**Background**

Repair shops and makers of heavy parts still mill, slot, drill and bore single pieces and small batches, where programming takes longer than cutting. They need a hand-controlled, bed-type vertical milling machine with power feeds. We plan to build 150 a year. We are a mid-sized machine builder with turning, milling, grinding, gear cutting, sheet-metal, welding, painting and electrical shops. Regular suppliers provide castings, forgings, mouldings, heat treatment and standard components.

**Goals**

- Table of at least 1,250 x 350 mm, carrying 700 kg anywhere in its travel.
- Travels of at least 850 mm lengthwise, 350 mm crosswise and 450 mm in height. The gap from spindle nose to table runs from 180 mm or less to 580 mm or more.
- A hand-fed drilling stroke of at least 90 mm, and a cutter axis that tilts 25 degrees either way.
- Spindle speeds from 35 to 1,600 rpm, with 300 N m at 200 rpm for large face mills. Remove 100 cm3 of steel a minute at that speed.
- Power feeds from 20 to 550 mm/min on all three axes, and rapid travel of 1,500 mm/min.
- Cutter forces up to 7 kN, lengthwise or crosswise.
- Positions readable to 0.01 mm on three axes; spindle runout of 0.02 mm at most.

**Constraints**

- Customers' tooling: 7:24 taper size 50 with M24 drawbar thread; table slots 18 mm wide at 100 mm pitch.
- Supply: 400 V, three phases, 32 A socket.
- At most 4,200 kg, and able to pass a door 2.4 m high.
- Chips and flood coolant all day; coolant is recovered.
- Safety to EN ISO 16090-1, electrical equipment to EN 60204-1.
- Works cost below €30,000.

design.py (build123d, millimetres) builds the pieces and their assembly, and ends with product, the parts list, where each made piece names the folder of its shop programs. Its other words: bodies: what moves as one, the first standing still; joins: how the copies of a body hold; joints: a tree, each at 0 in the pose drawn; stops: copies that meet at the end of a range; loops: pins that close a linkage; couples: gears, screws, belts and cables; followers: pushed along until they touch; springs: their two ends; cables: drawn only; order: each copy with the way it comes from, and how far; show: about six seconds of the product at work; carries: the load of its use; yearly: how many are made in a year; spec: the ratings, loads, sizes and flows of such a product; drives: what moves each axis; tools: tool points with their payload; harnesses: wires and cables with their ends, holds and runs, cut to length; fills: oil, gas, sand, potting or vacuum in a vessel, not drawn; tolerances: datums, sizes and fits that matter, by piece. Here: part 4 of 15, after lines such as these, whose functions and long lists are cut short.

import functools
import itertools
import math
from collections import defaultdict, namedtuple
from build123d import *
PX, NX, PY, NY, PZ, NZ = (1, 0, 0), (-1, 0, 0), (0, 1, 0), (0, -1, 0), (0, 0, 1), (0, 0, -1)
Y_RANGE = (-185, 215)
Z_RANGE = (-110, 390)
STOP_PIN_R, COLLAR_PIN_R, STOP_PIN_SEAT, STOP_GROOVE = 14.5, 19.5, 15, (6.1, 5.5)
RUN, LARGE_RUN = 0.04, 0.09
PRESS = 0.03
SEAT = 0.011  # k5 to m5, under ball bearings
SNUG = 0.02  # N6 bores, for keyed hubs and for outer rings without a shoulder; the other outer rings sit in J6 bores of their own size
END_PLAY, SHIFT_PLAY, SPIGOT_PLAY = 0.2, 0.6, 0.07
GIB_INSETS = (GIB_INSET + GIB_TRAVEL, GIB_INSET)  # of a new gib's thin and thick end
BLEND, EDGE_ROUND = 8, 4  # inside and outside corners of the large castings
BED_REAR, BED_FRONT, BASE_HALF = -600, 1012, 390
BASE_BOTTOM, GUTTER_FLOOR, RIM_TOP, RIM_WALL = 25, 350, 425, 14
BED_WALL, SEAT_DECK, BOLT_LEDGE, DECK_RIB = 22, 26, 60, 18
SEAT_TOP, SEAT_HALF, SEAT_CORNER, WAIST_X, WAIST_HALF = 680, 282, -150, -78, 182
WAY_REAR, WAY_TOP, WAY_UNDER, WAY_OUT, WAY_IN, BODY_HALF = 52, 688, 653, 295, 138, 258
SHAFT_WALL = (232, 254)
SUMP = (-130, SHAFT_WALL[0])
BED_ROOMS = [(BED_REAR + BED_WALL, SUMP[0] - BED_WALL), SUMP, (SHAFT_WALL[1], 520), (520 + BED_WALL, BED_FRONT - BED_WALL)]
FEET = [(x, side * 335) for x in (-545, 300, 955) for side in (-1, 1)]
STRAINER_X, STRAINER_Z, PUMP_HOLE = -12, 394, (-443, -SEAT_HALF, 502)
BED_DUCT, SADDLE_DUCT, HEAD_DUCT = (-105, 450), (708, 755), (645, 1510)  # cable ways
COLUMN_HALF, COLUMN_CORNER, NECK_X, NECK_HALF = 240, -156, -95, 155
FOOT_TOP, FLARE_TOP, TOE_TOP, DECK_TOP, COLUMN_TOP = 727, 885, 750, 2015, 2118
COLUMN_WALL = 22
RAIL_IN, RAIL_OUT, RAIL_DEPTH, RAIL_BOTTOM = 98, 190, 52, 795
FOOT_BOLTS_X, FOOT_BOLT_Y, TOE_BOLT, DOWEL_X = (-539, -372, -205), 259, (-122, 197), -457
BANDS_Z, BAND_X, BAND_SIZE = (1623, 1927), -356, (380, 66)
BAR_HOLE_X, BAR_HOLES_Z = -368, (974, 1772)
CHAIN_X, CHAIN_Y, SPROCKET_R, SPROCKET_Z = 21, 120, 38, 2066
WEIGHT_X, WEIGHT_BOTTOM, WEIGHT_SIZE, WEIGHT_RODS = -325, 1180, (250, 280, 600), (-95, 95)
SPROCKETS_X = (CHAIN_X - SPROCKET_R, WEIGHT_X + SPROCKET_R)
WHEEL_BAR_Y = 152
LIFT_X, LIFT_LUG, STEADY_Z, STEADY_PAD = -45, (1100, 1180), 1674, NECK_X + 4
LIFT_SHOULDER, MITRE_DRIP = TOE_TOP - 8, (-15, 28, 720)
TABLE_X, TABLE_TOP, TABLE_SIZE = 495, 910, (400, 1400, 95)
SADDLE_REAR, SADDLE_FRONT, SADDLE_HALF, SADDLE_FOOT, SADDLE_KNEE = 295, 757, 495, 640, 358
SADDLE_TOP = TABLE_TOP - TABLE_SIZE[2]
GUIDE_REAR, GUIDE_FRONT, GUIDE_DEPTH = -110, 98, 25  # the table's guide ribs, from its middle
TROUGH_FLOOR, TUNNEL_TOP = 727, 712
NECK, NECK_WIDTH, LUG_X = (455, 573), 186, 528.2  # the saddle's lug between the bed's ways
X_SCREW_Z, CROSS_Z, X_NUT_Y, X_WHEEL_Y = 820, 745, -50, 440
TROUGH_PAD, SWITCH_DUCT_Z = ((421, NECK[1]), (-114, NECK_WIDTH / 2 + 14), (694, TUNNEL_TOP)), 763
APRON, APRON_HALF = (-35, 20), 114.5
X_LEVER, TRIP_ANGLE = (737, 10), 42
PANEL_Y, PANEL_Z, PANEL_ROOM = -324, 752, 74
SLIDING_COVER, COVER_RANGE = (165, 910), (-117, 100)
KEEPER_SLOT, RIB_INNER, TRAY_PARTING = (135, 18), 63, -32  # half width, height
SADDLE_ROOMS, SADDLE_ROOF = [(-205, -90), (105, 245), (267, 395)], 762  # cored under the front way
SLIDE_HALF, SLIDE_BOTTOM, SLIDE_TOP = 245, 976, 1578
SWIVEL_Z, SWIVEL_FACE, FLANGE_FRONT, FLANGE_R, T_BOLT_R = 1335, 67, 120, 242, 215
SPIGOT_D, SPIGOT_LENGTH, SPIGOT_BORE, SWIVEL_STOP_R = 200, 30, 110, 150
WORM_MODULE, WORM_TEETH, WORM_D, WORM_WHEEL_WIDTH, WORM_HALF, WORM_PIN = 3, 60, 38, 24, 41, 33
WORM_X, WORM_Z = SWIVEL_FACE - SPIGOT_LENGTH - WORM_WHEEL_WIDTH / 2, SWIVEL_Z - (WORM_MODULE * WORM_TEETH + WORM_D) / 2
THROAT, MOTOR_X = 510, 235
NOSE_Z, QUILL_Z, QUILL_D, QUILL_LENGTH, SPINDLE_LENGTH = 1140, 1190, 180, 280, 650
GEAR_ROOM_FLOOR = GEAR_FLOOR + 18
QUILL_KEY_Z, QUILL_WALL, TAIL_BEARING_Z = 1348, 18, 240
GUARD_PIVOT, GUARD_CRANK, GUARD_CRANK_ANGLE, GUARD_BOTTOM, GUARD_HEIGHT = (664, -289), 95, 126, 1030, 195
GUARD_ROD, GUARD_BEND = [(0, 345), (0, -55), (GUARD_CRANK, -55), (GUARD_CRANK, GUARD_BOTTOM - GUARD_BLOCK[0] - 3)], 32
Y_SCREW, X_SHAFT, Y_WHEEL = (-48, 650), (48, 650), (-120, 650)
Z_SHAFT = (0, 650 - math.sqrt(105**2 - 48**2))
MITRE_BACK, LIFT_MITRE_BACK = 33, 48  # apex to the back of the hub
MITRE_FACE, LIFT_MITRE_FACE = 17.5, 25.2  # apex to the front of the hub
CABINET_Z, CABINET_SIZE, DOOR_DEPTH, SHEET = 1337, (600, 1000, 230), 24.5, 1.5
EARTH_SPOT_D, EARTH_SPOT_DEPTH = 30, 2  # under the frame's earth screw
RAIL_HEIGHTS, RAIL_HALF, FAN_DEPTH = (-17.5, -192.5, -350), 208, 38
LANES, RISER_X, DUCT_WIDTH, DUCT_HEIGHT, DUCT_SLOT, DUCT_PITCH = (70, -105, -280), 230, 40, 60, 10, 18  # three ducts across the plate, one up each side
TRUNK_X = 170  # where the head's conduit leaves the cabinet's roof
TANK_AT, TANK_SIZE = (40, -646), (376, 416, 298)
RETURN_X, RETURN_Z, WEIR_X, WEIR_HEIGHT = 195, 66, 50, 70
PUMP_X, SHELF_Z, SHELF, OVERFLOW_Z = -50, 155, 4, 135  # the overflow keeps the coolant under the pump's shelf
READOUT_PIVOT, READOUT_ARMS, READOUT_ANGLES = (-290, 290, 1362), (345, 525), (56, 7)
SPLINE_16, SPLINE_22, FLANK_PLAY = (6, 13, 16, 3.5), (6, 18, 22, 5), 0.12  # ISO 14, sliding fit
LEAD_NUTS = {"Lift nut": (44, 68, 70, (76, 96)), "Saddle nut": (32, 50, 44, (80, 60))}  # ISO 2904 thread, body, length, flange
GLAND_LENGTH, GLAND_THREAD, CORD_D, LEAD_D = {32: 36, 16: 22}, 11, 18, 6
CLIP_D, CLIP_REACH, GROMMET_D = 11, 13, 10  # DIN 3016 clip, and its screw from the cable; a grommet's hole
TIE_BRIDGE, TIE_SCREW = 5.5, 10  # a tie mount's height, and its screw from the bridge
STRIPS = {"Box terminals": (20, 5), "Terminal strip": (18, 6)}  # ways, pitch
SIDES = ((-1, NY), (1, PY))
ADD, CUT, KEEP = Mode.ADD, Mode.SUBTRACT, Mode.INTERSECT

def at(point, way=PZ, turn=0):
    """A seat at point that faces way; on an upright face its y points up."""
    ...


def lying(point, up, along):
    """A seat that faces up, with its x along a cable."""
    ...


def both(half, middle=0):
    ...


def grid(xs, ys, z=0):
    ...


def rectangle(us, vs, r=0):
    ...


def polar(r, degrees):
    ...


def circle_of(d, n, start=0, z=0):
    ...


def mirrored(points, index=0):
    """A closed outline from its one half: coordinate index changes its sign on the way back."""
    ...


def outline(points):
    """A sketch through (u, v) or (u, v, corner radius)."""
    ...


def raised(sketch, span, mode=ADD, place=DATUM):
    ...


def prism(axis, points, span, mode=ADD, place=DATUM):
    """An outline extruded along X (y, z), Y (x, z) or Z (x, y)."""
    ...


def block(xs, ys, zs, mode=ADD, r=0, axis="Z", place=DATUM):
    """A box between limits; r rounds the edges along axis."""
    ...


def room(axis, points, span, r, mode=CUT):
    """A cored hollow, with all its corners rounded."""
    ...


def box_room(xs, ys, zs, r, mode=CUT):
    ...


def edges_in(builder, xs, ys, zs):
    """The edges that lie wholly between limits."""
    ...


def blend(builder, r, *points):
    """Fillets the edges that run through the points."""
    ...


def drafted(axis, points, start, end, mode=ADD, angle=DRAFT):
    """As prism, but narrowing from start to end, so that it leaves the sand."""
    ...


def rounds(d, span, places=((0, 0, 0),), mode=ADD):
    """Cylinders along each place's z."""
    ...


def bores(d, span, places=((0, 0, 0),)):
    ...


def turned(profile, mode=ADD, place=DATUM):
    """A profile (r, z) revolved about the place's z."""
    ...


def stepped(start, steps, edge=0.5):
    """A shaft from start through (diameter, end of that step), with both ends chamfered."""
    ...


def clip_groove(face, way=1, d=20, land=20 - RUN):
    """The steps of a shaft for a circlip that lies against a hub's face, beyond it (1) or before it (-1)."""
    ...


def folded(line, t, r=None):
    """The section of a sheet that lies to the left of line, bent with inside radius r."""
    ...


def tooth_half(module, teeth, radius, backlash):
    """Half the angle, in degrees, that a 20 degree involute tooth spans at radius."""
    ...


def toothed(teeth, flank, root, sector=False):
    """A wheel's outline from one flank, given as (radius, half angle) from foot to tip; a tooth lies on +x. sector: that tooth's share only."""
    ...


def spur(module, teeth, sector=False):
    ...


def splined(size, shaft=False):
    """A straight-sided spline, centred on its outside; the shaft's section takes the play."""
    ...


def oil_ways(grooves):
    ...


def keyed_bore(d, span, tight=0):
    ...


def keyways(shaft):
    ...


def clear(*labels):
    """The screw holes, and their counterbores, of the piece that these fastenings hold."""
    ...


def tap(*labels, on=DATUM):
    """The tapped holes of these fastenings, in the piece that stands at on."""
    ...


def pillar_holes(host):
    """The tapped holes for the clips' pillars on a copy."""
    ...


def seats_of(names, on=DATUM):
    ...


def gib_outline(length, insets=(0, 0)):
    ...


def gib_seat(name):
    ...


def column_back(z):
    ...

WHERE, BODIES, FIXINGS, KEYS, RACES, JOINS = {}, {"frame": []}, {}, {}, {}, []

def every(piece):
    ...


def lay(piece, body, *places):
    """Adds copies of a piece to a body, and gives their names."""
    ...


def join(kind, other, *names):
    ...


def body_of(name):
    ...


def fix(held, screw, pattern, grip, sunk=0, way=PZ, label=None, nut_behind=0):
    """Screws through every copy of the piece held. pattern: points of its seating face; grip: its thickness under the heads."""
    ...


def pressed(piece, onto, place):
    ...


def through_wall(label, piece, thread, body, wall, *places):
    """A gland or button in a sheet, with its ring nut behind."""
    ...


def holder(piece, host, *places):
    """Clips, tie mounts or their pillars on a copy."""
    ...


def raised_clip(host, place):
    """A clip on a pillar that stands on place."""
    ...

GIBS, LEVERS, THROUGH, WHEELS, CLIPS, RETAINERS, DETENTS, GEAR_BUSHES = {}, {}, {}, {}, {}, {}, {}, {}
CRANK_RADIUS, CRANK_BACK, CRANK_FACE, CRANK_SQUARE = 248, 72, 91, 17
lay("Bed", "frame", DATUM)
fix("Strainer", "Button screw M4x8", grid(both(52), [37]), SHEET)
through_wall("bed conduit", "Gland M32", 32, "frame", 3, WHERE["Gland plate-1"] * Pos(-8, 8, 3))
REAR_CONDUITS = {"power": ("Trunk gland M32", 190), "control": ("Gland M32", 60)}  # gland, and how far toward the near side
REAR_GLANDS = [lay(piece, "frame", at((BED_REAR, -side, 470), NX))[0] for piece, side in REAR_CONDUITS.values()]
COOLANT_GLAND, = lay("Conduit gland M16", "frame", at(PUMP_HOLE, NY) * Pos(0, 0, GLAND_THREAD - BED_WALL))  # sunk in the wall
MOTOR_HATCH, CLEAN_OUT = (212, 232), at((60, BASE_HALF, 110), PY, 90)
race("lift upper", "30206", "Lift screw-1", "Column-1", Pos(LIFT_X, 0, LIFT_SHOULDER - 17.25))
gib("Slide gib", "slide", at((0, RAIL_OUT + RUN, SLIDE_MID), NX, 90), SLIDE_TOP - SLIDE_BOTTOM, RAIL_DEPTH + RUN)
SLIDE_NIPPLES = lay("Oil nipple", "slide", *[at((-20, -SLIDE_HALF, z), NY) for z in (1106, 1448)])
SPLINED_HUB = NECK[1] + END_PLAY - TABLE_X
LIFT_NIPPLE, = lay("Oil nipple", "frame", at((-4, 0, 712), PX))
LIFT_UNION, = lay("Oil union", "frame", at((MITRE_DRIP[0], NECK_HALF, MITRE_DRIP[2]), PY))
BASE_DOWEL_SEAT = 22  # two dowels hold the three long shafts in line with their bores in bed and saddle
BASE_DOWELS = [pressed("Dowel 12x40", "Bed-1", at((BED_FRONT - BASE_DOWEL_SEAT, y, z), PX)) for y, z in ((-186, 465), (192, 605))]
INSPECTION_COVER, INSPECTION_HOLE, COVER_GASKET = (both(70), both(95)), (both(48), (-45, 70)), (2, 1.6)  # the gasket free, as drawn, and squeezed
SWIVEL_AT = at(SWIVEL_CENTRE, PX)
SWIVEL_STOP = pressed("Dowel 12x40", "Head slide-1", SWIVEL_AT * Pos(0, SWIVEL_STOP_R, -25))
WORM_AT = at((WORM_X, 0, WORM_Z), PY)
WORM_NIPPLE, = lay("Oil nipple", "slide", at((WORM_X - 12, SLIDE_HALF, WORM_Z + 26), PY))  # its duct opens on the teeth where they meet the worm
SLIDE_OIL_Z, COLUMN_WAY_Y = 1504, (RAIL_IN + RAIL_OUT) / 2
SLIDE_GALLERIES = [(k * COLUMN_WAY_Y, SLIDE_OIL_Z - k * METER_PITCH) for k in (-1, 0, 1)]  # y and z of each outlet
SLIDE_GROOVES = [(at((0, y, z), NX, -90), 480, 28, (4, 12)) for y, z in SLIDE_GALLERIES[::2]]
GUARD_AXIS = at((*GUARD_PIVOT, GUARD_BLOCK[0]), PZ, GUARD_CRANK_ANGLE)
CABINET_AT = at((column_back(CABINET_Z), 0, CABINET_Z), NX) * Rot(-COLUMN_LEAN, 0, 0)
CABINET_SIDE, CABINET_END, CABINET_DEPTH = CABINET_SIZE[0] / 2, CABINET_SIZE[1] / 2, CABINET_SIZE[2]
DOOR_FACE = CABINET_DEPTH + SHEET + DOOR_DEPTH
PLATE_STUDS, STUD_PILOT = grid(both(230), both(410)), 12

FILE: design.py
fix("Hinge door leaf", "Button screw M4x12", grid([-15], both(15)), 3, sunk=5, nut_behind=SHEET)
through_wall("door lock", "Door lock", 22, "door", SHEET, CABINET_AT * at((50 - CABINET_SIDE, 0, DOOR_FACE), PZ, 180))

lay("Door lock spindle", "door lock", WHERE["Door lock-1"])
LOCK_DEPTH = DOOR_DEPTH + 2 * SHEET
lay("Door lock cam", "door lock", WHERE["Door lock-1"] * at((0, 0, -LOCK_DEPTH), NZ))
fix("Door lock cam", "Button screw M5x10", [(0, 0, 0)], 3)
ISOLATOR_BLOCK = (44, 47)  # side and length of the switch behind its plate
lay("Isolator", "frame", CABINET_AT * at((-CABINET_SIDE, 200, 115), NX))
fix("Isolator", "Button screw M4x12", grid(both(27.5), both(27.5)), 6, nut_behind=SHEET)
lay("Isolator handle", "isolator", WHERE["Isolator-1"])
through_wall("cabinet top", "Conduit elbow", 32, "frame", SHEET, CABINET_AT * at((TRUNK_X, CABINET_END, 55), PY, 180))
for name, (piece, x) in REAR_CONDUITS.items():
    through_wall(f"cabinet {name}", piece, 32, "frame", SHEET, CABINET_AT * at((x, -CABINET_END, 70), NY))
through_wall("mains", "Cord grip M32", 32, "frame", SHEET, CABINET_AT * at((-190, -CABINET_END, 70), NY))
through_wall("cabinet back", "Gland M16", 16, "frame", SHEET, *[CABINET_AT * at((24 - CABINET_SIDE, y, 0), NZ) for y in (-200, -287)])
join("weld", "Cabinet-1", *lay("Earth stud", "frame", CABINET_AT * at((CABINET_SIDE - SHEET, -200, 190), NX)))  # stud welds
join("weld", "Cabinet door-1", *lay("Earth stud", "door", CABINET_AT * at((200, -100, DOOR_FACE - SHEET), NZ)))
join("weld", "Button box back-1", *lay("Earth stud", "head", WHERE["Button box back-1"] * Pos(-55, 45, 2)))
join("weld", "Tank end-1", *lay("Earth stud", "frame", at((TANK_AT[0] - TANK_SIZE[0] / 2 + 2, -540, 260), PX)))
join("weld", "Cabinet-1", *lay("Earth stud", "frame", CABINET_AT * at((CABINET_SIDE - SHEET, -250, 70), NX)))  # one lug to a stud
FRAME_EARTH = CABINET_AT * Pos(140, -465, -EARTH_SPOT_DEPTH)  # on a bare spot face in the column's back, through a hole in the cabinet
fix("Cabinet", "Cap screw M8x12", [CABINET_AT.inverse() * FRAME_EARTH], 0.8, label="Frame earth")
for stud in every("Earth stud"):
    lay("Toothed washer", body_of(stud), WHERE[stud] * Pos(0, 0, 15))
FRAME_WASHER, = lay("Toothed washer", "frame", FRAME_EARTH)
fix("Earth stud", "Cap screw M8x12", [(0, 0, 15)], 0.8)
PLATE_FACE = CABINET_AT * Pos(0, 0, SHEET + 15 + 3)
lay("Mounting plate", "frame", PLATE_FACE * Pos(0, 0, -3))
fix("Mounting plate", "Cap screw M8x12", PLATE_STUDS, 3)
lay("Converter", "frame", PLATE_FACE * Pos(110, 260, 0))
fix("Converter", "Cap screw M5x12", grid(both(62), both(136)), 4)
lay("Transformer", "frame", PLATE_FACE * Pos(-188, 190, 0))
fix("Transformer", "Cap screw M5x12", grid(both(45), both(58)), 4)
lay("Braking resistor", "frame", PLATE_FACE * Pos(-5, 295, 0))
fix("Braking resistor", "Button screw M5x10", grid([0], both(112)), 2)
POWER_SUPPLY = (63, 125, 113)
lay("Power supply", "frame", PLATE_FACE * Pos(-90, 190, 0))
fix("Power supply", "Button screw M5x10", grid([0], both(70)), 2)
SCREEN_CLAMPS = {"motor": (12, 88, -45), "signal": (6.2, 114, -70)}  # bore and place, on the converter's screen plate
RAIL_UNITS = {"Breaker": ((54, 85, 70), {0: (36, -18, -72, -126, -180)}), "Contactor": ((45, 77, 86), {1: (126, 72, 18, -36, 180, -108)}),
              "Safety relay": ((22.5, 99, 114), {1: (-72,)}), "Lamp fuse": ((17.5, 81, 66), {1: (-198, -180, -162, -144)}),
              "Terminal strip": ((108, 48, 42), {2: (-99, 9, 117), 0: (135,)})}  # size; places on each rail, in line with the ducts' slots
RAILS = lay("Mounting rail", "frame", *[PLATE_FACE * Pos(0, y, 0) for y in RAIL_HEIGHTS])
fix("Mounting rail", "Button screw M5x10", grid((-195, 0, 195), [0]), 1)
for place in [Pos(0, y, 0) for y in LANES] + [at((x, LANES[1], 0), PZ, 90) for x in both(RISER_X)]:
    join("snap", *lay("Wiring duct", "frame", PLATE_FACE * place), *lay("Duct lid", "frame", PLATE_FACE * place))
fix("Wiring duct", "Button screw M5x10", grid(both(190), [0]), 2)
for name, (_, places) in RAIL_UNITS.items():
    for rail, xs in places.items():
        join("snap", RAILS[rail], *lay(name, "frame", *[PLATE_FACE * Pos(x, RAIL_HEIGHTS[rail], 7.5) for x in xs]))
PLUG_R = 37
lay("Mains plug", "frame", at((-700, 420, PLUG_R), PY))

# ---- Coolant tank
TANK_BACK = TANK_AT[1] + TANK_SIZE[1] / 2
lay("Coolant tank", "frame", Pos(*TANK_AT, 0))
TANK_ENDS = lay("Tank end", "frame", *[at((x, TANK_AT[1], 0), way) for x, way in zip(both(TANK_SIZE[0] / 2 - 2, TANK_AT[0]), (NX, PX))])
join("weld", "Coolant tank-1", *TANK_ENDS)  # TIG, tight all round
join("weld", "Coolant tank-1", *lay("Tank weir", "frame", at((WEIR_X, TANK_AT[1], 2), PX)))  # TIG
join("rests", "Coolant tank-1", *lay("Tank lid", "frame", at((*TANK_AT, TANK_SIZE[2] + 2), NZ)))
join("weld", "Coolant tank-1", *lay("Pump shelf", "frame", Pos(PUMP_X, TANK_AT[1], SHELF_Z)))  # TIG
lay("Coolant pump", "frame", WHERE["Pump shelf-1"] * Pos(0, 0, SHELF))
fix("Coolant pump", "Cap screw M5x12", circle_of(132, 4, 45), 7)
# A hose drains the bed's sump from its floor into the tank, and a plug drains both
RETURN_ELBOW, = lay("Drain elbow", "frame", at((RETURN_X, -BASE_HALF, RETURN_Z), NY, 180))
TANK_PORT = (0, 24, 2)
for end, stub in zip(TANK_ENDS, ("Drain boss", "Return pipe")):
    join("weld", end, *lay(stub, "frame", WHERE[end] * Pos(TANK_PORT)))  # TIG
TANK_DRAIN, = lay("Oil plug", "frame", WHERE["Drain boss-1"] * Pos(0, 0, 12))
through_wall("tank hose", "Cord grip M32", 32, "frame", 2, at((-80, TANK_BACK - 2, 230), NY))  # from inside, which leaves the hose room to bend
through_wall("tank cable", "Conduit gland M16", 16, "frame", 2, at((TANK_AT[0] - TANK_SIZE[0] / 2, -500, 230), NX))

# ---- Readout
lay("Readout bracket", "frame", at((READOUT_PIVOT[0], COLUMN_HALF, READOUT_PIVOT[2]), PY))
fix("Readout bracket", "Cap screw M8x25", grid(both(35), (-55, -10)), 12)
lay("Inner readout arm", "readout arm", at(READOUT_PIVOT, PZ, READOUT_ANGLES[0]))
ELBOW = WHERE["Inner readout arm-1"] * at((READOUT_ARMS[0], 0, 58), PZ, READOUT_ANGLES[1] - READOUT_ANGLES[0])
lay("Outer readout arm", "readout", ELBOW)
lay("Readout", "readout", ELBOW * at((READOUT_ARMS[1], 0, 35), PZ, -READOUT_ANGLES[1]))
pressed("Stop pin", "Readout bracket-1", WHERE["Inner readout arm-1"] * Pos(STOP_PIN_R, 0, -STOP_PIN_SEAT))
pressed("Stop pin", "Inner readout arm-1", ELBOW * Pos(STOP_PIN_R, 0, -STOP_PIN_SEAT))
lay("Pivot screw", "frame", Pos(READOUT_PIVOT))
lay("Pivot screw", "readout arm", ELBOW)
lay("Friction washer", "frame", Pos(READOUT_PIVOT) * Pos(0, 0, 35))
lay("Friction washer", "readout arm", ELBOW * Pos(0, 0, 35))
fix("Outer readout arm", "Cap screw M8x25", [(READOUT_ARMS[1], 0, 35)], 15, sunk=20, way=NZ)

# ---- What holds the cables
fix("Terminal lid", "Button screw M4x12", grid(both(55), both(52)), 6)
# In the cabinet each field cable is tied under its terminals, which are counted on through the three blocks of the lowest rail
FIELD_WAYS = {"readout": (1, 3), "lubricator": (4, 6), "feed box": (19, 25), "saddle": (26, 37), "saddle limit": (38, 39), "coolant": (43, 47), "feed motor": (48, 51)}
TIE_ROW = -424


def way_x(strip, *ways):
    """The middle of some ways of a terminal strip, from the strip's middle."""
    count, pitch = STRIPS[strip]
    return pitch * (sum(ways) / len(ways) - (count + 1) / 2)


def field_x(*ways):
    return RAIL_UNITS["Terminal strip"][1][2][0] + way_x("Terminal strip", *ways)


FIELD_X = {name: field_x(*ways) for name, ways in FIELD_WAYS.items()}
FIELD_TIES = dict(zip(FIELD_X, holder("Tie mount", "Mounting plate-1", *[PLATE_FACE * lying((x, TIE_ROW, 0), PZ, NY) for x in FIELD_X.values()])))
TRUNK_TIE, *SIDE_TIES = holder("Tie mount", "Mounting plate-1", *[PLATE_FACE * lying((x, y, 0), PZ, NY) for x, y in ((210, 350), (-220, -345), (-240, -345), (238, -345))])
BRUSH_TIES = holder("Tie mount", "Brush plate-1", *[WHERE["Brush plate-1"] * lying((side * 82, 623, 5), PZ, (-side, 0, 0)) for side in (-1, 1)])
SUMP_TIES = holder("Tie mount", "Head housing-1", lying((285, -90, GEAR_ROOM_FLOOR), PZ, (-1, 2, 0)), *[lying((x, -141, GEAR_ROOM_FLOOR), PZ, PX) for x in (360, 480, 565)])
POCKET_TIES = holder("Tie mount", "Saddle-1", *[lying((SADDLE_FRONT - PANEL_ROOM, y, SADDLE_DUCT[1]), PX, PY) for y in (-378, -280)])
PANEL_TIE, = holder("Tie mount", "Head housing-1", lying((THROAT + QUILL_D / 2 + QUILL_WALL, -62, 1440), PX, NZ))
ROD_TIE, = holder("Tie mount", "Guard rod-1", GUARD_AXIS * lying((GUARD_CRANK / 2, TIE_SCREW, GUARD_ROD[1][1] + 10), PZ, PY))
# The reading heads' cables hang in a loop across each slide, between two clips on pillars, and run under the readout's arms
SADDLE_TIES = holder("Tie mount", "Saddle-1", *[lying((SADDLE_REAR, y, WHERE["Table reader-1"].position.Z), NX, PY) for y in (125, 265, 405)], lying((SADDLE_REAR, 435, 705), NX, (0, 1, 1)))
KEEPER_TIE, = holder("Tie mount", "Saddle keeper-1", lying((365, 335, SADDLE_FOOT - 25), NZ, (-2, 1, 0)))
SADDLE_LOOP = [raised_clip("Saddle-1", lying((SADDLE_REAR, 470, 735), NX, PZ)), raised_clip("Column-1", lying((-184, COLUMN_HALF, 900), PY, PZ))]
SLIDE_LOOP = [raised_clip("Reader plate-1", lying((-110, SLIDE_HALF + 4, 1345), PY, PZ)), raised_clip("Column-1", lying((-230, COLUMN_HALF, 1485), PY, PZ))]
COLUMN_TIES = holder("Tie mount", "Column-1", *[lying((x, COLUMN_HALF, z), PY, way) for x, z, way in (
    (READOUT_PIVOT[0], 1200, PZ), (-172, 1045, PZ), (-215, 1440, PZ), (-215, 1230, PZ), (-460, 1137, PX))])
ARM_TIES = [name for arm, places in (("Inner readout arm-1", (170, 240)), ("Outer readout arm-1", (160, 330)))
            for name in holder("Tie mount", arm, *[WHERE[arm] * lying((x, 0, 0), NZ, PX) for x in places])]
fix("Tie mount", "Button screw M4x8", [(-TIE_SCREW, 0, 0)], 3)
fix("Cable clip", "Cap screw M6x16", [(0, -CLIP_REACH, 0)], 3)
CORD_TIES = lay("Tie mount", "frame", *[CABINET_AT * lying((SHEET - CABINET_SIDE, y, 115), PX, PY) for y in (-250, -110, 30)])  # bolted through the far wall
fix("Cabinet", "Button screw M4x12", [seat * Pos(-TIE_SCREW, 0, 0) for seat in seats_of(CORD_TIES, CABINET_AT)], 3, label="Cord ties", nut_behind=SHEET)


# ======================================================================== Bed

PEDESTAL = mirrored([(BED_REAR, SEAT_HALF, 14), (SEAT_CORNER, SEAT_HALF, 14), (WAIST_X, WAIST_HALF, 10), (WAY_REAR, WAIST_HALF)], 1)
def cast_bed():
    inner, roof = BASE_HALF - BED_WALL, GUTTER_FLOOR - BED_WALL
    with BuildPart() as bed:
        block((BED_REAR, BED_FRONT), both(BASE_HALF), (BASE_BOTTOM, RIM_TOP), r=18)
        with BuildPart(mode=CUT) as gutter:
            block((BED_REAR + RIM_WALL, BED_FRONT - RIM_WALL), both(BASE_HALF - RIM_WALL), (GUTTER_FLOOR, RIM_TOP), r=20)
            fillet(gutter.edges().group_by(Axis.Z)[0], 12)
        fillet(bed.edges().group_by(Axis.Z)[-1], EDGE_ROUND)
        for side in (-1, 1):  # the rim stands proud on both sides of the feed box
            prism("Y", [(BED_FRONT, 355), (BED_FRONT + 10, 372, 8), (BED_FRONT + 10, RIM_TOP, EDGE_ROUND), (BED_FRONT - RIM_WALL / 2, RIM_TOP)], (side * 212, side * 370))
        prism("Z", PEDESTAL, (GUTTER_FLOOR, SEAT_TOP))
        prism("X", mirrored([(320, GUTTER_FLOOR - 1), (320, GUTTER_FLOOR), (296, GUTTER_FLOOR, 12), (BODY_HALF, 500, 150), (BODY_HALF, WAY_UNDER), (WAY_OUT, WAY_UNDER), (WAY_OUT, WAY_TOP)]),
              (WAY_REAR, BED_FRONT))
        prism("X", mirrored([(300, GUTTER_FLOOR - 1), (300, GUTTER_FLOOR), (SEAT_HALF, GUTTER_FLOOR, 10), (SEAT_HALF, RIM_TOP)]), (BED_REAR + RIM_WALL, SEAT_CORNER - 8))
        blend(bed, EDGE_ROUND, *grid([WAY_REAR], both(WAIST_HALF), RIM_TOP))
        block(both(52), both(42), (-14, 0), r=6, place=WHERE["Gland plate-1"])
        block(both(285), both(17), (-12, 0), r=6, place=WHERE["Saddle scale-1"])
        fillet(edges_in(bed, (WAY_REAR + 1, BED_FRONT - 1), [BODY_HALF], (520, WAY_UNDER - 1)), EDGE_ROUND)
        for side in (-1, 1):
            prism("X", [(side * (SEAT_HALF - 14), RIM_TOP + 40), (side * (SEAT_HALF - 14), RIM_TOP - 4), (side * (SEAT_HALF + 40), RIM_TOP - 4), (side * (SEAT_HALF + 40), RIM_TOP),
                        (side * SEAT_HALF, RIM_TOP, 30)], (BED_REAR + EDGE_ROUND - 1, BED_REAR + RIM_WALL - EDGE_ROUND + 1))  # the rim sweeps up into the pedestal
        # Rooms between the cross ribs: open below, but for the coolant sump
        with BuildPart(mode=CUT):
            for xs in BED_ROOMS:
                box_room(xs, both(inner), (BASE_BOTTOM + BED_WALL if xs == SUMP else 0, roof), 12, ADD)
        # The column's seat is a ribbed deck, with a ledge along each side for the foot bolts
        ledge, deck, waist = SEAT_TOP - BOLT_LEDGE, SEAT_TOP - SEAT_DECK, WAIST_HALF - BED_WALL
        with BuildPart(mode=CUT):
            box_room(BED_ROOMS[0], both(SEAT_HALF - BED_WALL), (roof - 40, ledge), 12, ADD)
            for xs in zip(BED_ROOMS[0], both(DECK_RIB / 2, FOOT_BOLTS_X[1])):
                box_room(xs, both(FOOT_BOLT_Y - 25), (ledge - 40, deck), 12, ADD)
            box_room((SUMP[0], 8), both(waist), (roof - 40, deck), 12, ADD)
            room("Z", mirrored([(SUMP[0], waist + 56), (WAIST_X - 11, waist)], 1), (roof - 40, ledge), BLEND, ADD)
            box_room((34, 100), both(waist), (roof - 40, ledge - 20), 12, ADD)
            box_room((34, SUMP[1] - 10), both(110), (ledge - 40, deck), 12, ADD)
            for xs in ((WAY_REAR + BED_WALL, SUMP[1]), BED_ROOMS[2], (BED_ROOMS[3][0], BED_FRONT - 36)):
                room("X", mirrored([(284, roof - 40), (BODY_HALF - BED_WALL, 495), (BODY_HALF - BED_WALL, 630)]), xs, 12, ADD)
            block((SHAFT_WALL[1], BED_FRONT - 36), both(110), (520, WAY_TOP + 20), r=12, axis="X")
            block((-110, 8), both(55), (SEAT_TOP - 75, SEAT_TOP), r=10)
            prism("X", [(-100, 242, 10), (165, 242, 10), (165, 545, 10), (100, 545), (100, WAY_TOP), (-100, WAY_TOP)], (BED_FRONT - 50, BED_FRONT))
        with BuildPart():
            for x, y in FEET:
                block(both(47, x), both(35, y), (BASE_BOTTOM, BASE_BOTTOM + 50), r=10)
        # Cored openings: strainers, lifting bar holes, hatches, cables
        with BuildPart(mode=CUT):
            for strainer in seats_of(every("Strainer")):
                block(both(44), (-44, 18), (-BED_WALL - 14, 0), r=6, place=strainer)
            rounds(70, (-BED_WALL, 0), seats_of(every("Bed round cover")))
            block(both(MOTOR_HATCH[0] / 2), both(MOTOR_HATCH[1] / 2), (-BED_WALL, 0), r=15, place=WHERE["Motor hatch-1"])
            block(*INSPECTION_HOLE, (-BED_WALL, 0), r=10, place=CLEAN_OUT)
            rounds(38, (GLAND_THREAD - BED_WALL, 0), [at(PUMP_HOLE, NY)])
            rounds(70, (-180, 545), [at((0, *BED_DUCT), PX)])
            for xs in ((-200, -100), (30, SHAFT_WALL[1])):
                rounds(56, xs, [at((0, *Z_SHAFT), PX)])
            block(both(35), both(33), (-45, 0), r=8, place=WHERE["Gland plate-1"])
    return bed.part


def make_bed():
    with BuildPart() as bed:
        add(cast_bed())
        bores(24, (BASE_BOTTOM, BASE_BOTTOM + 50), FEET)
        # Seats of the two long shafts
        with BuildPart(mode=CUT):
            rounds(42, (0, 12), seats_of(RACES["lift shaft tail"][:1]))
            rounds(36, (-10, 0), seats_of(RACES["lift shaft tail"][:1]))
            rounds(32, (0, 10), seats_of(RACES["spline shaft tail"][:1]))
            rounds(28, (-12, 0), seats_of(RACES["spline shaft tail"][:1]))
            rounds(32, (-BED_WALL, 0), seats_of(REAR_GLANDS))
            rounds(16, (-GLAND_THREAD, 0), seats_of([COOLANT_GLAND]))
            rounds(33.25, (-BED_WALL - 12, 0), seats_of([RETURN_ELBOW]))  # G1
            rounds(16, (-4, 25), seats_of(every("Dowel 16x80")))
            rounds(12, (-2, BASE_DOWEL_SEAT), seats_of(BASE_DOWELS))
        tap("Column", "Strainer", "Bed round cover", "Stop sleeve", "Trip dog", "Gland plate", "Cover guide", "Bridge plate", "Saddle scale", "Feed base", "Motor hatch", "Inspection cover")
    return bed.part


def plate(label, length, width, t, r=3):
    """A rectangular sheet with the holes of its own screws."""
    block(both(length / 2), both(width / 2), (0, t), r=r)
    clear(label)


def make_plain_plate(label, length, width, t):
    with BuildPart() as sheet:
        plate(label, length, width, t)
    return sheet.part


def make_strainer():
    with BuildPart() as strainer:
        plate("Strainer", 120, 86, SHEET)
        bores(4, (0, SHEET), grid(range(-40, 41, 8), range(-36, 13, 8)))
    return strainer.part


def make_round_cover():
    with BuildPart() as cover:
        rounds(106, (0, 2))
        clear("Round cover")
    return cover.part


def make_ring(outer, bore, length):
    with BuildPart() as ring:
        rounds(outer, (0, length))
        if bore:
            bores(bore, (0, length))
    return ring.part


def make_trip_dog():
    with BuildPart() as dog:
        prism("Y", [(-34, 0), (34, 0), (34, 8), (6, 20), (-34, 20)], both(13))
        clear("Trip dog")
    return dog.part


def make_column_dog(label, up):
    with BuildPart() as dog:
        prism("Z", [(-14, up * 31), (14, up * 31), (14, -up * 6), (4, -up * 31), (-14, -up * 31)], (0, 25))
        clear(label)
    return dog.part


def make_gland_plate():
    with BuildPart() as sheet:
        plate("Gland plate", 100, 80, 3)
        for label, d in (("bed conduit", 32.5), ("bed cable", 16.5)):
            bores(d, (-3, 0), seats_of(THROUGH[label][0], WHERE["Gland plate-1"]))
    return sheet.part


WAY_PLATES = {"Rear way plate": NECK[0] + Y_RANGE[0] - 3 - WAY_REAR, "Front way plate": BED_FRONT - NECK[1] - Y_RANGE[1] - 3}


def make_way_plate(name):
    with BuildPart() as sheet:
        block((0, WAY_PLATES[name]), both(WAY_IN - 1), (0, 2), r=2)
        bores(5.5, (-20, 0), [WHERE[f"{name}-1"].inverse() * p for p in FIXINGS["Cover guide"].places])
    return sheet.part


def make_cover_guide():
    with BuildPart() as guide:
        prism("X", [(7, 2), (7, 20), (-15, 20), (-15, 4.3), (-7, 4.3), (-7, 2)], both(470))
        block(both(240), both(7), (0, 2))
        clear("Cover guide")
    return guide.part


def make_sliding_cover():
    """The saddle's lug drags it along at both ends of its window."""
    start, end = SLIDING_COVER
    with BuildPart() as sheet:
        block((0, end - start), both(122.7), (0, 2), r=3)
        block([NECK[k] + Y_RANGE[k] - COVER_RANGE[k] - start for k in (0, 1)], both(NECK_WIDTH / 2 + 3), (0, 2), CUT, r=2)
    return sheet.part


def make_cover_apron():
    """It wipes the sliding cover, and roofs its window wherever the saddle stands."""
    with BuildPart() as apron:
        block(APRON, both(APRON_HALF), (0, TUNNEL_TOP - WAY_TOP - 4 - END_PLAY), r=2)
        clear("Cover apron")
    return apron.part


COVER_STOP = SLIDING_COVER[0] + COVER_RANGE[0]


def make_bridge_plate():
    with BuildPart() as bridge:
        prism("Z", mirrored([(-3, 162, 6), (-50, 162), (-50, WAIST_HALF), (70, WAIST_HALF, 3)], 1), (0, 22))
        block((COVER_STOP, 70), both(WAIST_HALF), (0, WAY_TOP - SEAT_TOP + 0.5), CUT)
        block((COVER_STOP, 90), both(WAY_IN + 5), (0, 14), CUT, r=6)
        clear("Bridge plate")
    return bridge.part


# ======================================================================== Column

def column_plan(z, half, corner, neck_x, neck_half):
    return Pos(0, 0, z) * outline(mirrored([(column_back(z), half, 14), (corner, half, 10), (neck_x, neck_half, 10), (-RAIL_DEPTH, neck_half)], 1))


def cast_column():
    foot, shaft = (SEAT_HALF, SEAT_CORNER, WAIST_X, WAIST_HALF), (COLUMN_HALF, COLUMN_CORNER, NECK_X, NECK_HALF)
    inner = COLUMN_HALF - COLUMN_WALL
    with BuildPart() as column:
        loft([column_plan(SEAT_TOP, *foot), column_plan(FOOT_TOP, *foot), column_plan(FLARE_TOP, *shaft), column_plan(COLUMN_TOP, *shaft)], ruled=True)
        for side, way in SIDES:
            block((-90, -RAIL_DEPTH), (side * NECK_HALF, side * SLIDE_HALF), (FOOT_TOP, FLARE_TOP + 1), CUT)  # the keepers' run
            for z in BANDS_Z:
                seat = at((BAND_X, side * COLUMN_HALF, z), way)
                extrude(seat * outline(rectangle(both(BAND_SIZE[0] / 2), both(BAND_SIZE[1] / 2), 12)), 8, dir=way, taper=35)
                fillet([edge for y in (COLUMN_HALF, COLUMN_HALF + 8) for edge in edges_in(column, both(BAND_SIZE[0] / 2, BAND_X), [side * y], both(BAND_SIZE[1] / 2, z))], EDGE_ROUND)
            with BuildPart(mode=CUT):
                for x in FOOT_BOLTS_X:  # bolt pockets
                    loft([Pos(0, 0, z) * outline(rectangle(both(37, x), (side * y, side * (y + 70)), 12)) for y, z in ((230, FOOT_TOP), (COLUMN_HALF + 1, FLARE_TOP))])
                block(both(17, DOWEL_X), (side * 248, side * 300), (FOOT_TOP + 5, FLARE_TOP), r=16)
        block((-RAIL_DEPTH, 0), both(RAIL_OUT), (RAIL_BOTTOM, DECK_TOP))
        block((-RAIL_DEPTH, -4), both(NECK_HALF), (SEAT_TOP, RAIL_BOTTOM))
        block(both(335), both(18), (-12, 0), place=WHERE["Column scale-1"])
        bores(50, (FOOT_TOP, 850), grid([TOE_BOLT[0]], both(TOE_BOLT[1])))
        for side in (-1, 1):
            block((0, 60), both(25), (FOOT_TOP, 850), CUT, place=at((TOE_BOLT[0], side * TOE_BOLT[1], 0), PZ, side * 45))
        box_room((NECK_X, 20), both(RAIL_IN), (TOE_TOP, COLUMN_TOP + 20), 12)
        drafted("X", rectangle(both(64), both(20, STEADY_Z), BLEND), NECK_X, STEADY_PAD, angle=30)
        block((COLUMN_CORNER - 6, 0), both(COLUMN_HALF), (DECK_TOP, COLUMN_TOP), CUT)
        # Three rooms between ring ribs, and the counterweight's shaft through them
        with BuildPart(mode=CUT):
            for zs in ((SEAT_TOP + 30, 1130), (1150, 1560), (1580, DECK_TOP - 25)):
                room("Z", mirrored([(round(column_back(zs[1])) + COLUMN_WALL - 3, inner), (-172, inner), (-172, 165), (NECK_X - COLUMN_WALL, 125)], 1), zs, 10, ADD)
            box_room((round(column_back(COLUMN_TOP)) + COLUMN_WALL - 3, -140), both(inner), (DECK_TOP, COLUMN_TOP + 20), BLEND, ADD)
            block(both(WEIGHT_SIZE[0] / 2 + 8, WEIGHT_X), both(WEIGHT_SIZE[1] / 2 + 8), (1100, DECK_TOP), r=15)
            rounds(120, (SEAT_TOP, SEAT_TOP + 30), [(WEIGHT_X, 0)])
            rounds(70, (-COLUMN_WALL, 0), seats_of(every("Round cover")))  # for lifting bars
    return column.part


LIFT_SEAT_D, LIFT_SEATS = 62 - PRESS, [(SEAT_TOP, SEAT_TOP + 17.25), (LIFT_SHOULDER - 17.25, TOE_TOP)]  # two 30206

def make_column():
    with BuildPart() as column:
        add(cast_column())
        with BuildPart(mode=CUT):
            rounds(20, (0, 20), seats_of(every("Weight rod")))
            rounds(54, (SEAT_TOP, TOE_TOP), [(LIFT_X, 0)])
            for span in LIFT_SEATS:
                rounds(LIFT_SEAT_D, span, [(LIFT_X, 0)])
            rounds(16, (0, 80), seats_of(every("Dowel 16x80")))
            rounds(10, (-18, 0), seats_of([LIFT_NIPPLE]))
            rounds(8, (-10, 0), seats_of([LIFT_UNION]))
            rounds(6, (MITRE_DRIP[1] - NECK_HALF - 5, 0), seats_of([LIFT_UNION]))
            rounds(4, (SEAT_TOP, MITRE_DRIP[2]), [MITRE_DRIP[:2]])
            rounds(EARTH_SPOT_D, (0, 2 * EARTH_SPOT_DEPTH), [FRAME_EARTH])
        clear("Column")
        pillar_holes("Column-1")
        tap("Tie mount", "Round cover", "Stop sleeve", "Upper dog", "Lower dog", "Rating plate", "Rod strap", "Wheel bar", "Column hood", "Oil pump", "Column scale",
            "Cabinet", "Frame earth", "Readout bracket", "Screw steady")
    return column.part


def make_column_hood():
    rear, front, skirt = round(column_back(COLUMN_TOP)), 60, DECK_TOP + 1 - COLUMN_TOP
    with BuildPart() as hood:
        prism("Y", folded([(front, skirt), (front, 2), (rear, 2)], 2), both(COLUMN_HALF - 5))
        block((rear, COLUMN_CORNER - 8), both(COLUMN_HALF), (0, 2))
        prism("X", folded([(COLUMN_HALF, skirt), (COLUMN_HALF, 2), (-COLUMN_HALF, 2), (-COLUMN_HALF, skirt)], 2), (COLUMN_CORNER - 5, front - 5))
        block((front - 2, front), both(COLUMN_HALF - 2.2), (skirt, -3))
        for side in (-1, 1):
            block((front - 5, front - 2.2), (side * COLUMN_HALF, side * (COLUMN_HALF - 2)), (skirt, -3))
        clear("Column hood")
    return hood.part


LIFT_THREAD = (110, 980)


def make_lift_screw():
    apex, journal = Z_SHAFT[1] - SEAT_TOP, both(6, STEADY_Z - SEAT_TOP)
    with BuildPart() as screw:
        stepped(apex + LIFT_MITRE_FACE, [(20 + SEAT, apex + LIFT_MITRE_BACK), (27, -12), (30, 0), (30 + PRESS, LIFT_SHOULDER - SEAT_TOP), (35 + PRESS, LIFT_THREAD[0]), (44, LIFT_THREAD[1]),
                                         (25, journal[0]), (20 + SEAT, journal[1]), *clip_groove(journal[1]), (20 - RUN, journal[1] + 5)])  # Tr44x8
        keyways("Lift screw")
        end_holes((apex + LIFT_MITRE_FACE, NZ))
    return screw.part


def make_screw_steady():
    """The seat of the lift screw's top bearing has no shoulder, and takes no thrust."""
    foot, grip = STEADY_PAD - LIFT_X, FIXINGS["Screw steady"].grip
    with BuildPart() as steady:
        prism("Z", mirrored([(foot, 57), (foot + grip, 57, 3), (foot + grip, 28, 7), (0, 28)], 1), both(12))
        rounds(56, both(12))
        bores(42 - SNUG, both(12))  # 6004
        clear("Screw steady")
    return steady.part


WEIGHT_GROOVES = [(both(25, x + math.copysign(10, x)), both(14)) for x in WEIGHT_RODS]


def make_counterweight():
    length, width, height = WEIGHT_SIZE
    with BuildPart() as weight:
        block(both(length / 2), both(width / 2), (0, height), r=15)
        for xs, ys in WEIGHT_GROOVES:
            block(xs, ys, (0, height), CUT)
        bores(16, (height - 36, height), grid([0], both(CHAIN_Y)))
        bores(50, both(width / 2), [at((BAR_HOLE_X - WEIGHT_X, 0, BAR_HOLES_Z[1] - WEIGHT_BOTTOM + Z_RANGE[0]), PY)])  # takes the transport bar with the head at its lowest
        tap("Weight guide", on=WHERE["Counterweight-1"])
    return weight.part


def make_weight_guide():
    with BuildPart() as guide:
        plate("Weight guide", 44, 88, 10, 6)
        bores(20.5, (0, 10))
    return guide.part


def make_weight_rod():
    with BuildPart() as rod:
        stepped(0, [(20, DECK_TOP - SEAT_TOP - 10)], 1)
        tap("Weight rod", on=WHERE["Weight rod-1"])
    return rod.part


def make_rod_strap():
    with BuildPart() as strap:
        plate("Rod strap", 330, 40, 10)
        clear("Weight rod")
    return strap.part


def make_wheel_bar():
    with BuildPart() as bar:
        prism("Y", [(-355, 0), (15, 0), (15, 85, 15), (-355, 85, 5)], both(10))
        bores(42 - SNUG, both(10), [at((x, 0, SPROCKET_Z - DECK_TOP), PY) for x in SPROCKETS_X])
        clear("Wheel bar")
    return bar.part


def make_sprocket_shaft():
    with BuildPart() as shaft:
        stepped(-WHEEL_BAR_Y - 18, [(20 + SEAT, 4.5 - CHAIN_Y), (25, CHAIN_Y - 4.5), (20 + SEAT, WHEEL_BAR_Y + 18)])
    return shaft.part


RING_SLOT = [(T_BOLT_R + r, z) for r, z in mirrored([(9, 0), (9, -15), (15, -15), (15, -27)])]  # T-slot 18
RECESS_DEPTH = SPIGOT_LENGTH + WORM_WHEEL_WIDTH + 2
WORM_POCKET = ((WORM_X - 24, SWIVEL_FACE), both(WORM_HALF + 1 + END_PLAY / 2), both(25, WORM_Z))


CORED_NUT = 56


def cast_head_slide():
    back = -RAIL_DEPTH - RUN
    with BuildPart() as slide:
        prism("Z", mirrored([(back, SLIDE_HALF), (24, SLIDE_HALF, 6), (60, 120, 10)], 1), (SLIDE_BOTTOM, SLIDE_TOP))
        rim = [Edge.make_three_point_arc(*[polar(FLANGE_R - 0.5, a + step) for step in (0, 45, 90)]) for a in range(-135, 225, 90)]
        corners = [(-SLIDE_HALF + 3, SLIDE_BOTTOM + 1), (SLIDE_HALF - 3, SLIDE_BOTTOM + 1), (SLIDE_HALF - 3, SLIDE_TOP - 1), (-SLIDE_HALF + 3, SLIDE_TOP - 1)]
        loft([at((24, 0, 0), PX) * outline(corners).face(), SWIVEL_AT * Pos(0, 0, -5) * Face(Wire(rim))], ruled=True)
        rounds(2 * FLANGE_R, (-8, 0), [SWIVEL_AT])
        rounds(40, (180, SLIDE_HALF + 3), [WORM_AT])
        block((back, 0), (-RAIL_OUT, RAIL_OUT + RUN), (SLIDE_BOTTOM, SLIDE_TOP), CUT)
        # The lift nut's lug, and the pad behind the worm wheel
        prism("Y", [(0, LIFT_LUG[0]), (-89, LIFT_LUG[0]), (-89, LIFT_LUG[1], 8), (-13, LIFT_LUG[1], 10), (-13, SWIVEL_Z + 110), (0, SWIVEL_Z + 140)], both(50))
        block((-12, 0), both(RAIL_IN - 12), (WORM_Z - 40, SWIVEL_Z + 110), r=20, axis="X")
        # Cored: the spigot's recess, the nut's seat, and pockets that even out the walls
        bores(SPIGOT_D - 12, (5 - RECESS_DEPTH, 0), [SWIVEL_AT])
        bores(CORED_NUT, (LIFT_LUG[0], LIFT_LUG[1] + 20), [(LIFT_X, 0)])
        box_room((26, SWIVEL_FACE + 20), both(55), (SWIVEL_Z - 186, WORM_Z - 38), 8)
        box_room((-20, 14), both(RAIL_IN - 20), (SLIDE_BOTTOM + 55, LIFT_LUG[0] - 8), 6)
    return slide.part


def make_head_slide():
    with BuildPart() as slide:
        add(cast_head_slide())
        gib_seat("Slide gib")
        bores(LEAD_NUTS["Lift nut"][1], (LIFT_LUG[0], LIFT_LUG[1] - 8), [(LIFT_X, 0)])
        bores(SPIGOT_D, (-RECESS_DEPTH, 0), [SWIVEL_AT])
        turned(RING_SLOT, CUT, SWIVEL_AT)
        bores(40, (-27, 0), [SWIVEL_AT * Pos(0, -T_BOLT_R, 0)])  # the T-bolts' way in
        block(*WORM_POCKET, CUT, r=8, axis="X")
        bores(20, (-68, SLIDE_HALF + 3), [WORM_AT])
        bores(12, (0, 25), seats_of([SWIVEL_STOP]))
        bores(16, (-36, 0), seats_of(every("Chain anchor")[2:]))
        bores(12, (-51, 0), seats_of(["Short lock screw-1"]))
        # Oil: two nipples for the guiding edge; a metered gallery for each way, and one for the drip that runs down to the lift nut
        with BuildPart(mode=CUT):
            rounds(10, (-10, 0), seats_of([*SLIDE_NIPPLES, WORM_NIPPLE]))
            rounds(5, (-56, 0), seats_of(SLIDE_NIPPLES))
            rounds(5, (WORM_HALF - SLIDE_HALF, 0), seats_of([WORM_NIPPLE]))
            for y, z in SLIDE_GALLERIES:
                rounds(5, (y - 6, SLIDE_HALF), [at((12, 0, z), PY)])
            rounds(2, (0, 12), [at((0, 0, SLIDE_OIL_Z), PX)])
        oil_ways(SLIDE_GROOVES)
        tap("Slide keeper", "Lift nut", "Slide wiper", "Slide wiper left", "Hose clip", "Slide distributor")
    return slide.part


WORM_LEAD, WORM_THREAD = math.pi * WORM_MODULE, 24
WORM_ROOT, WORM_TIP, WORM_GAP = WORM_D / 2 - 1.25 * WORM_MODULE, WORM_D / 2 + WORM_MODULE, 2.1  # the gap's width at its root


def worm_blank():
    with BuildPart() as blank:
        stepped(-WORM_HALF, [(30, -WORM_THREAD), (2 * WORM_TIP, WORM_THREAD), (30, WORM_HALF)])
        bores(20, both(WORM_HALF))
    return blank.part


def make_swivel_worm():
    """One start, right hand, 4.5 degrees of lead: it locks itself, 60 turns to one of the head."""
    flare = (WORM_TIP + 1 - WORM_ROOT) * math.tan(math.radians(20))
    gap = Plane.XZ * outline(mirrored([(WORM_ROOT, WORM_GAP / 2), (WORM_TIP + 1, WORM_GAP / 2 + flare)], 1))
    with BuildPart() as one_turn:
        sweep(gap, Edge.make_helix(WORM_LEAD, WORM_LEAD, WORM_D / 2), is_frenet=True)
    with BuildPart() as worm:
        add(worm_blank())
        for k in range(-3, 4):
            add(Pos(0, 0, (k - 0.25) * WORM_LEAD) * one_turn.part, mode=CUT)
        bores(6, both(15), [at((0, 0, WORM_PIN), PX)])
    return worm.part


def make_worm_shaft():
    """Its square takes the lift crank."""
    half = CRANK_SQUARE / 2 - RUN
    with BuildPart() as shaft:
        stepped(-66, [(20 - RUN, SLIDE_HALF + 4), (28, SLIDE_HALF + 8)])
        block(both(half), both(half), (SLIDE_HALF + 8, SLIDE_HALF + 44))
        bores(6, both(10), [at((0, 0, WORM_PIN), PX)])
    return shaft.part


def make_worm_wheel():
    """Its hardened teeth lie at the worm's lead angle, right hand. They have no throat, so that they slide into the worm as the head goes on."""
    twist = math.degrees(2 * WORM_WHEEL_WIDTH / (WORM_D * WORM_TEETH))
    with BuildPart() as wheel:
        add(Solid.extrude_linear_with_rotation(Rot(0, 0, -twist / 2) * spur(WORM_MODULE, WORM_TEETH), (0, 0, 0), (0, 0, WORM_WHEEL_WIDTH), twist))
        rounds(SPIGOT_BORE - RUN, (-5, 0))
        bores(90, (-5, WORM_WHEEL_WIDTH))
        clear("Worm wheel")
    return wheel.part


def make_slide_keeper():
    with BuildPart() as keeper:
        block((NECK_HALF + 3 - 225, SLIDE_HALF - 225), both((SLIDE_TOP - SLIDE_BOTTOM) / 2), (0, 30))
        clear("Slide keeper")
        tap("Switch plate", on=WHERE["Slide keeper-1"])
        tap("Reader plate", on=WHERE["Slide keeper-2"])
    return keeper.part


def make_gib(name):
    _, length, height = GIBS[name]
    with BuildPart() as strip:
        prism("Z", gib_outline(length, GIB_INSETS), (0.1, round(height) - 0.1))
    return strip.part


def make_lead_nut(label, oil_hole=None):
    thread, body, length, flange = LEAD_NUTS[label]
    with BuildPart() as nut:
        block(both(flange[0] / 2), both(flange[1] / 2), (0, FIXINGS[label].grip), r=8)
        stepped(-length, [(body - RUN, 1)], 1)
        bores(thread, (-length, 20))
        if oil_hole:
            bores(5, (0, body), [at((0, 0, oil_hole), PY)])
        clear(label)
    return nut.part


def make_slide_wiper(label, side):
    with BuildPart() as wiper:
        prism("Z", [(x, side * y) for x, y in [(-52, 0), (0, 0), (0, -52), (22, -52), (22, 52), (-52, 52)]], (0, 6))
        clear(label)
    return wiper.part


def make_switch_plate():
    with BuildPart() as sheet:
        block((-66, 10), both(31), (0, 4), r=3)
        clear("Switch plate")
        tap("Limit switch", on=WHERE["Switch plate-1"])
    return sheet.part


def make_reader_plate():
    with BuildPart() as sheet:
        block((-10, 95), both(35), (0, 4), r=3)
        clear("Reader plate")
        pillar_holes("Reader plate-1")
        tap("Column reader", on=WHERE["Reader plate-1"])
    return sheet.part


def make_mitre_gear(module, teeth, back, splines=False):
    """A straight mitre gear with its apex at the origin and its hub toward +z."""
    pitch, root2 = module * teeth / 2, math.sqrt(2)
    cone, toe = pitch * root2, 0.72

    def spread(height):
        return math.tan(math.pi / 4 + math.atan(height * module / cone))

    def heel(height, scale=1):
        return (scale * (pitch + height * module / root2), scale * (pitch - height * module / root2))

    def section(z):
        flank = [(z * spread(h), root2 * tooth_half(module, teeth * root2, cone + h * module, 0.08 * module)) for h in (-0.8, -0.4, 0, 0.5, 1)]
        return Pos(0, 0, z) * toothed(teeth, flank, z * spread(-1.25))

    with BuildPart() as gear:
        loft([section(0.6 * pitch), section(1.2 * pitch)], ruled=True)
        turned([(0, heel(-1.5, toe)[1]), heel(-1.5, toe), heel(1.5, toe), heel(1.5), heel(-1.5), (0, heel(-1.5)[1])], KEEP)
        rounds(30, (0.7 * pitch, pitch))
        rounds(1.6 * pitch, (pitch, back))
        if splines:
            stepped(back - 1, [(32 - RUN, SPLINED_HUB), *clip_groove(SPLINED_HUB, d=32), (32 - RUN, SPLINED_HUB + 5)])
            raised(splined(SPLINE_22), (0, SPLINED_HUB + 5), CUT)
        else:
            keyed_bore(20, (0, back), SNUG)
    return gear.part


# ======================================================================== Saddle and table

GUIDE_LIP, LUG_TOP = SADDLE_TOP - GUIDE_DEPTH, X_SHAFT[1] + MITRE_BACK + END_PLAY
WELL_R = 10
GUIDE_FACES = (TABLE_X + GUIDE_REAR, TABLE_X + GUIDE_FRONT + RUN)
GEAR_WELLS = [(both(45, TABLE_X), (X_WHEEL_Y - MITRE_BACK, X_WHEEL_Y + 32), 714), (both(32, TABLE_X), both(36, X_SHAFT[0]), CROSS_Z - MITRE_BACK),
              (both(42, TABLE_X), both(15, X_NUT_Y), 702)]  # x, y and floor of each


def zigzag(length, swing):
    """The corners of an oil groove that starts at its feed hole."""
    return [(0, 0), *[(length * (2 * k + 1) / 8, swing * (-1) ** k) for k in range(4)], (length, 0)]


def cast_saddle():
    span = (SADDLE_REAR, SADDLE_FRONT)
    with BuildPart() as saddle:
        prism("X", [(-SADDLE_KNEE, SADDLE_FOOT), (-SADDLE_HALF, 718, 8), (-SADDLE_HALF, SADDLE_TOP), (SADDLE_HALF, SADDLE_TOP), (SADDLE_HALF, 705, 8), (382, SADDLE_FOOT)], span)
        block(span, (-WAY_OUT, WAY_OUT + RUN), (SADDLE_FOOT, WAY_TOP), CUT)
        block(span, both(WAY_IN + 3), (WAY_TOP - 10, TUNNEL_TOP), CUT, r=4, axis="X")
        # The table's guide, the trough of its drive, and the lug between the bed's ways
        block(GUIDE_FACES, both(SADDLE_HALF), (GUIDE_LIP - KEEPER_SLOT[1], SADDLE_TOP), CUT)
        block(GUIDE_FACES, both(SADDLE_HALF - 20), (TROUGH_FLOOR, GUIDE_LIP), CUT, r=12)
        block(NECK, both(NECK_WIDTH / 2), (LUG_TOP, TUNNEL_TOP))
        block(*TROUGH_PAD)  # closes the cross gear's oil well, and takes the blocks' screws
        prism("X", mirrored([(NECK_WIDTH / 2, LUG_TOP), (NECK_WIDTH / 2, 614, 15)]), (LUG_X, NECK[1]))
        for ys in SADDLE_ROOMS:
            box_room((GUIDE_FACES[1] - 20, 685), ys, (TROUGH_FLOOR + 2, SADDLE_ROOF), 8)
        # Pockets for the feed switch and the panel's buttons, and the cable way between them
        bores(24, (PANEL_Y, X_LEVER[1] - 50), [at((SADDLE_DUCT[0], 0, SWITCH_DUCT_Z), PY)])
        box_room((SADDLE_FRONT - 55, SADDLE_FRONT + 20), both(75, X_LEVER[1]), (724, SADDLE_TOP - 17), 8)
        box_room((SADDLE_FRONT - PANEL_ROOM, SADDLE_FRONT + 20), (PANEL_Y - 108, PANEL_Y + 100), (PANEL_Z - 18, PANEL_Z + 24), 8)
    return saddle.part
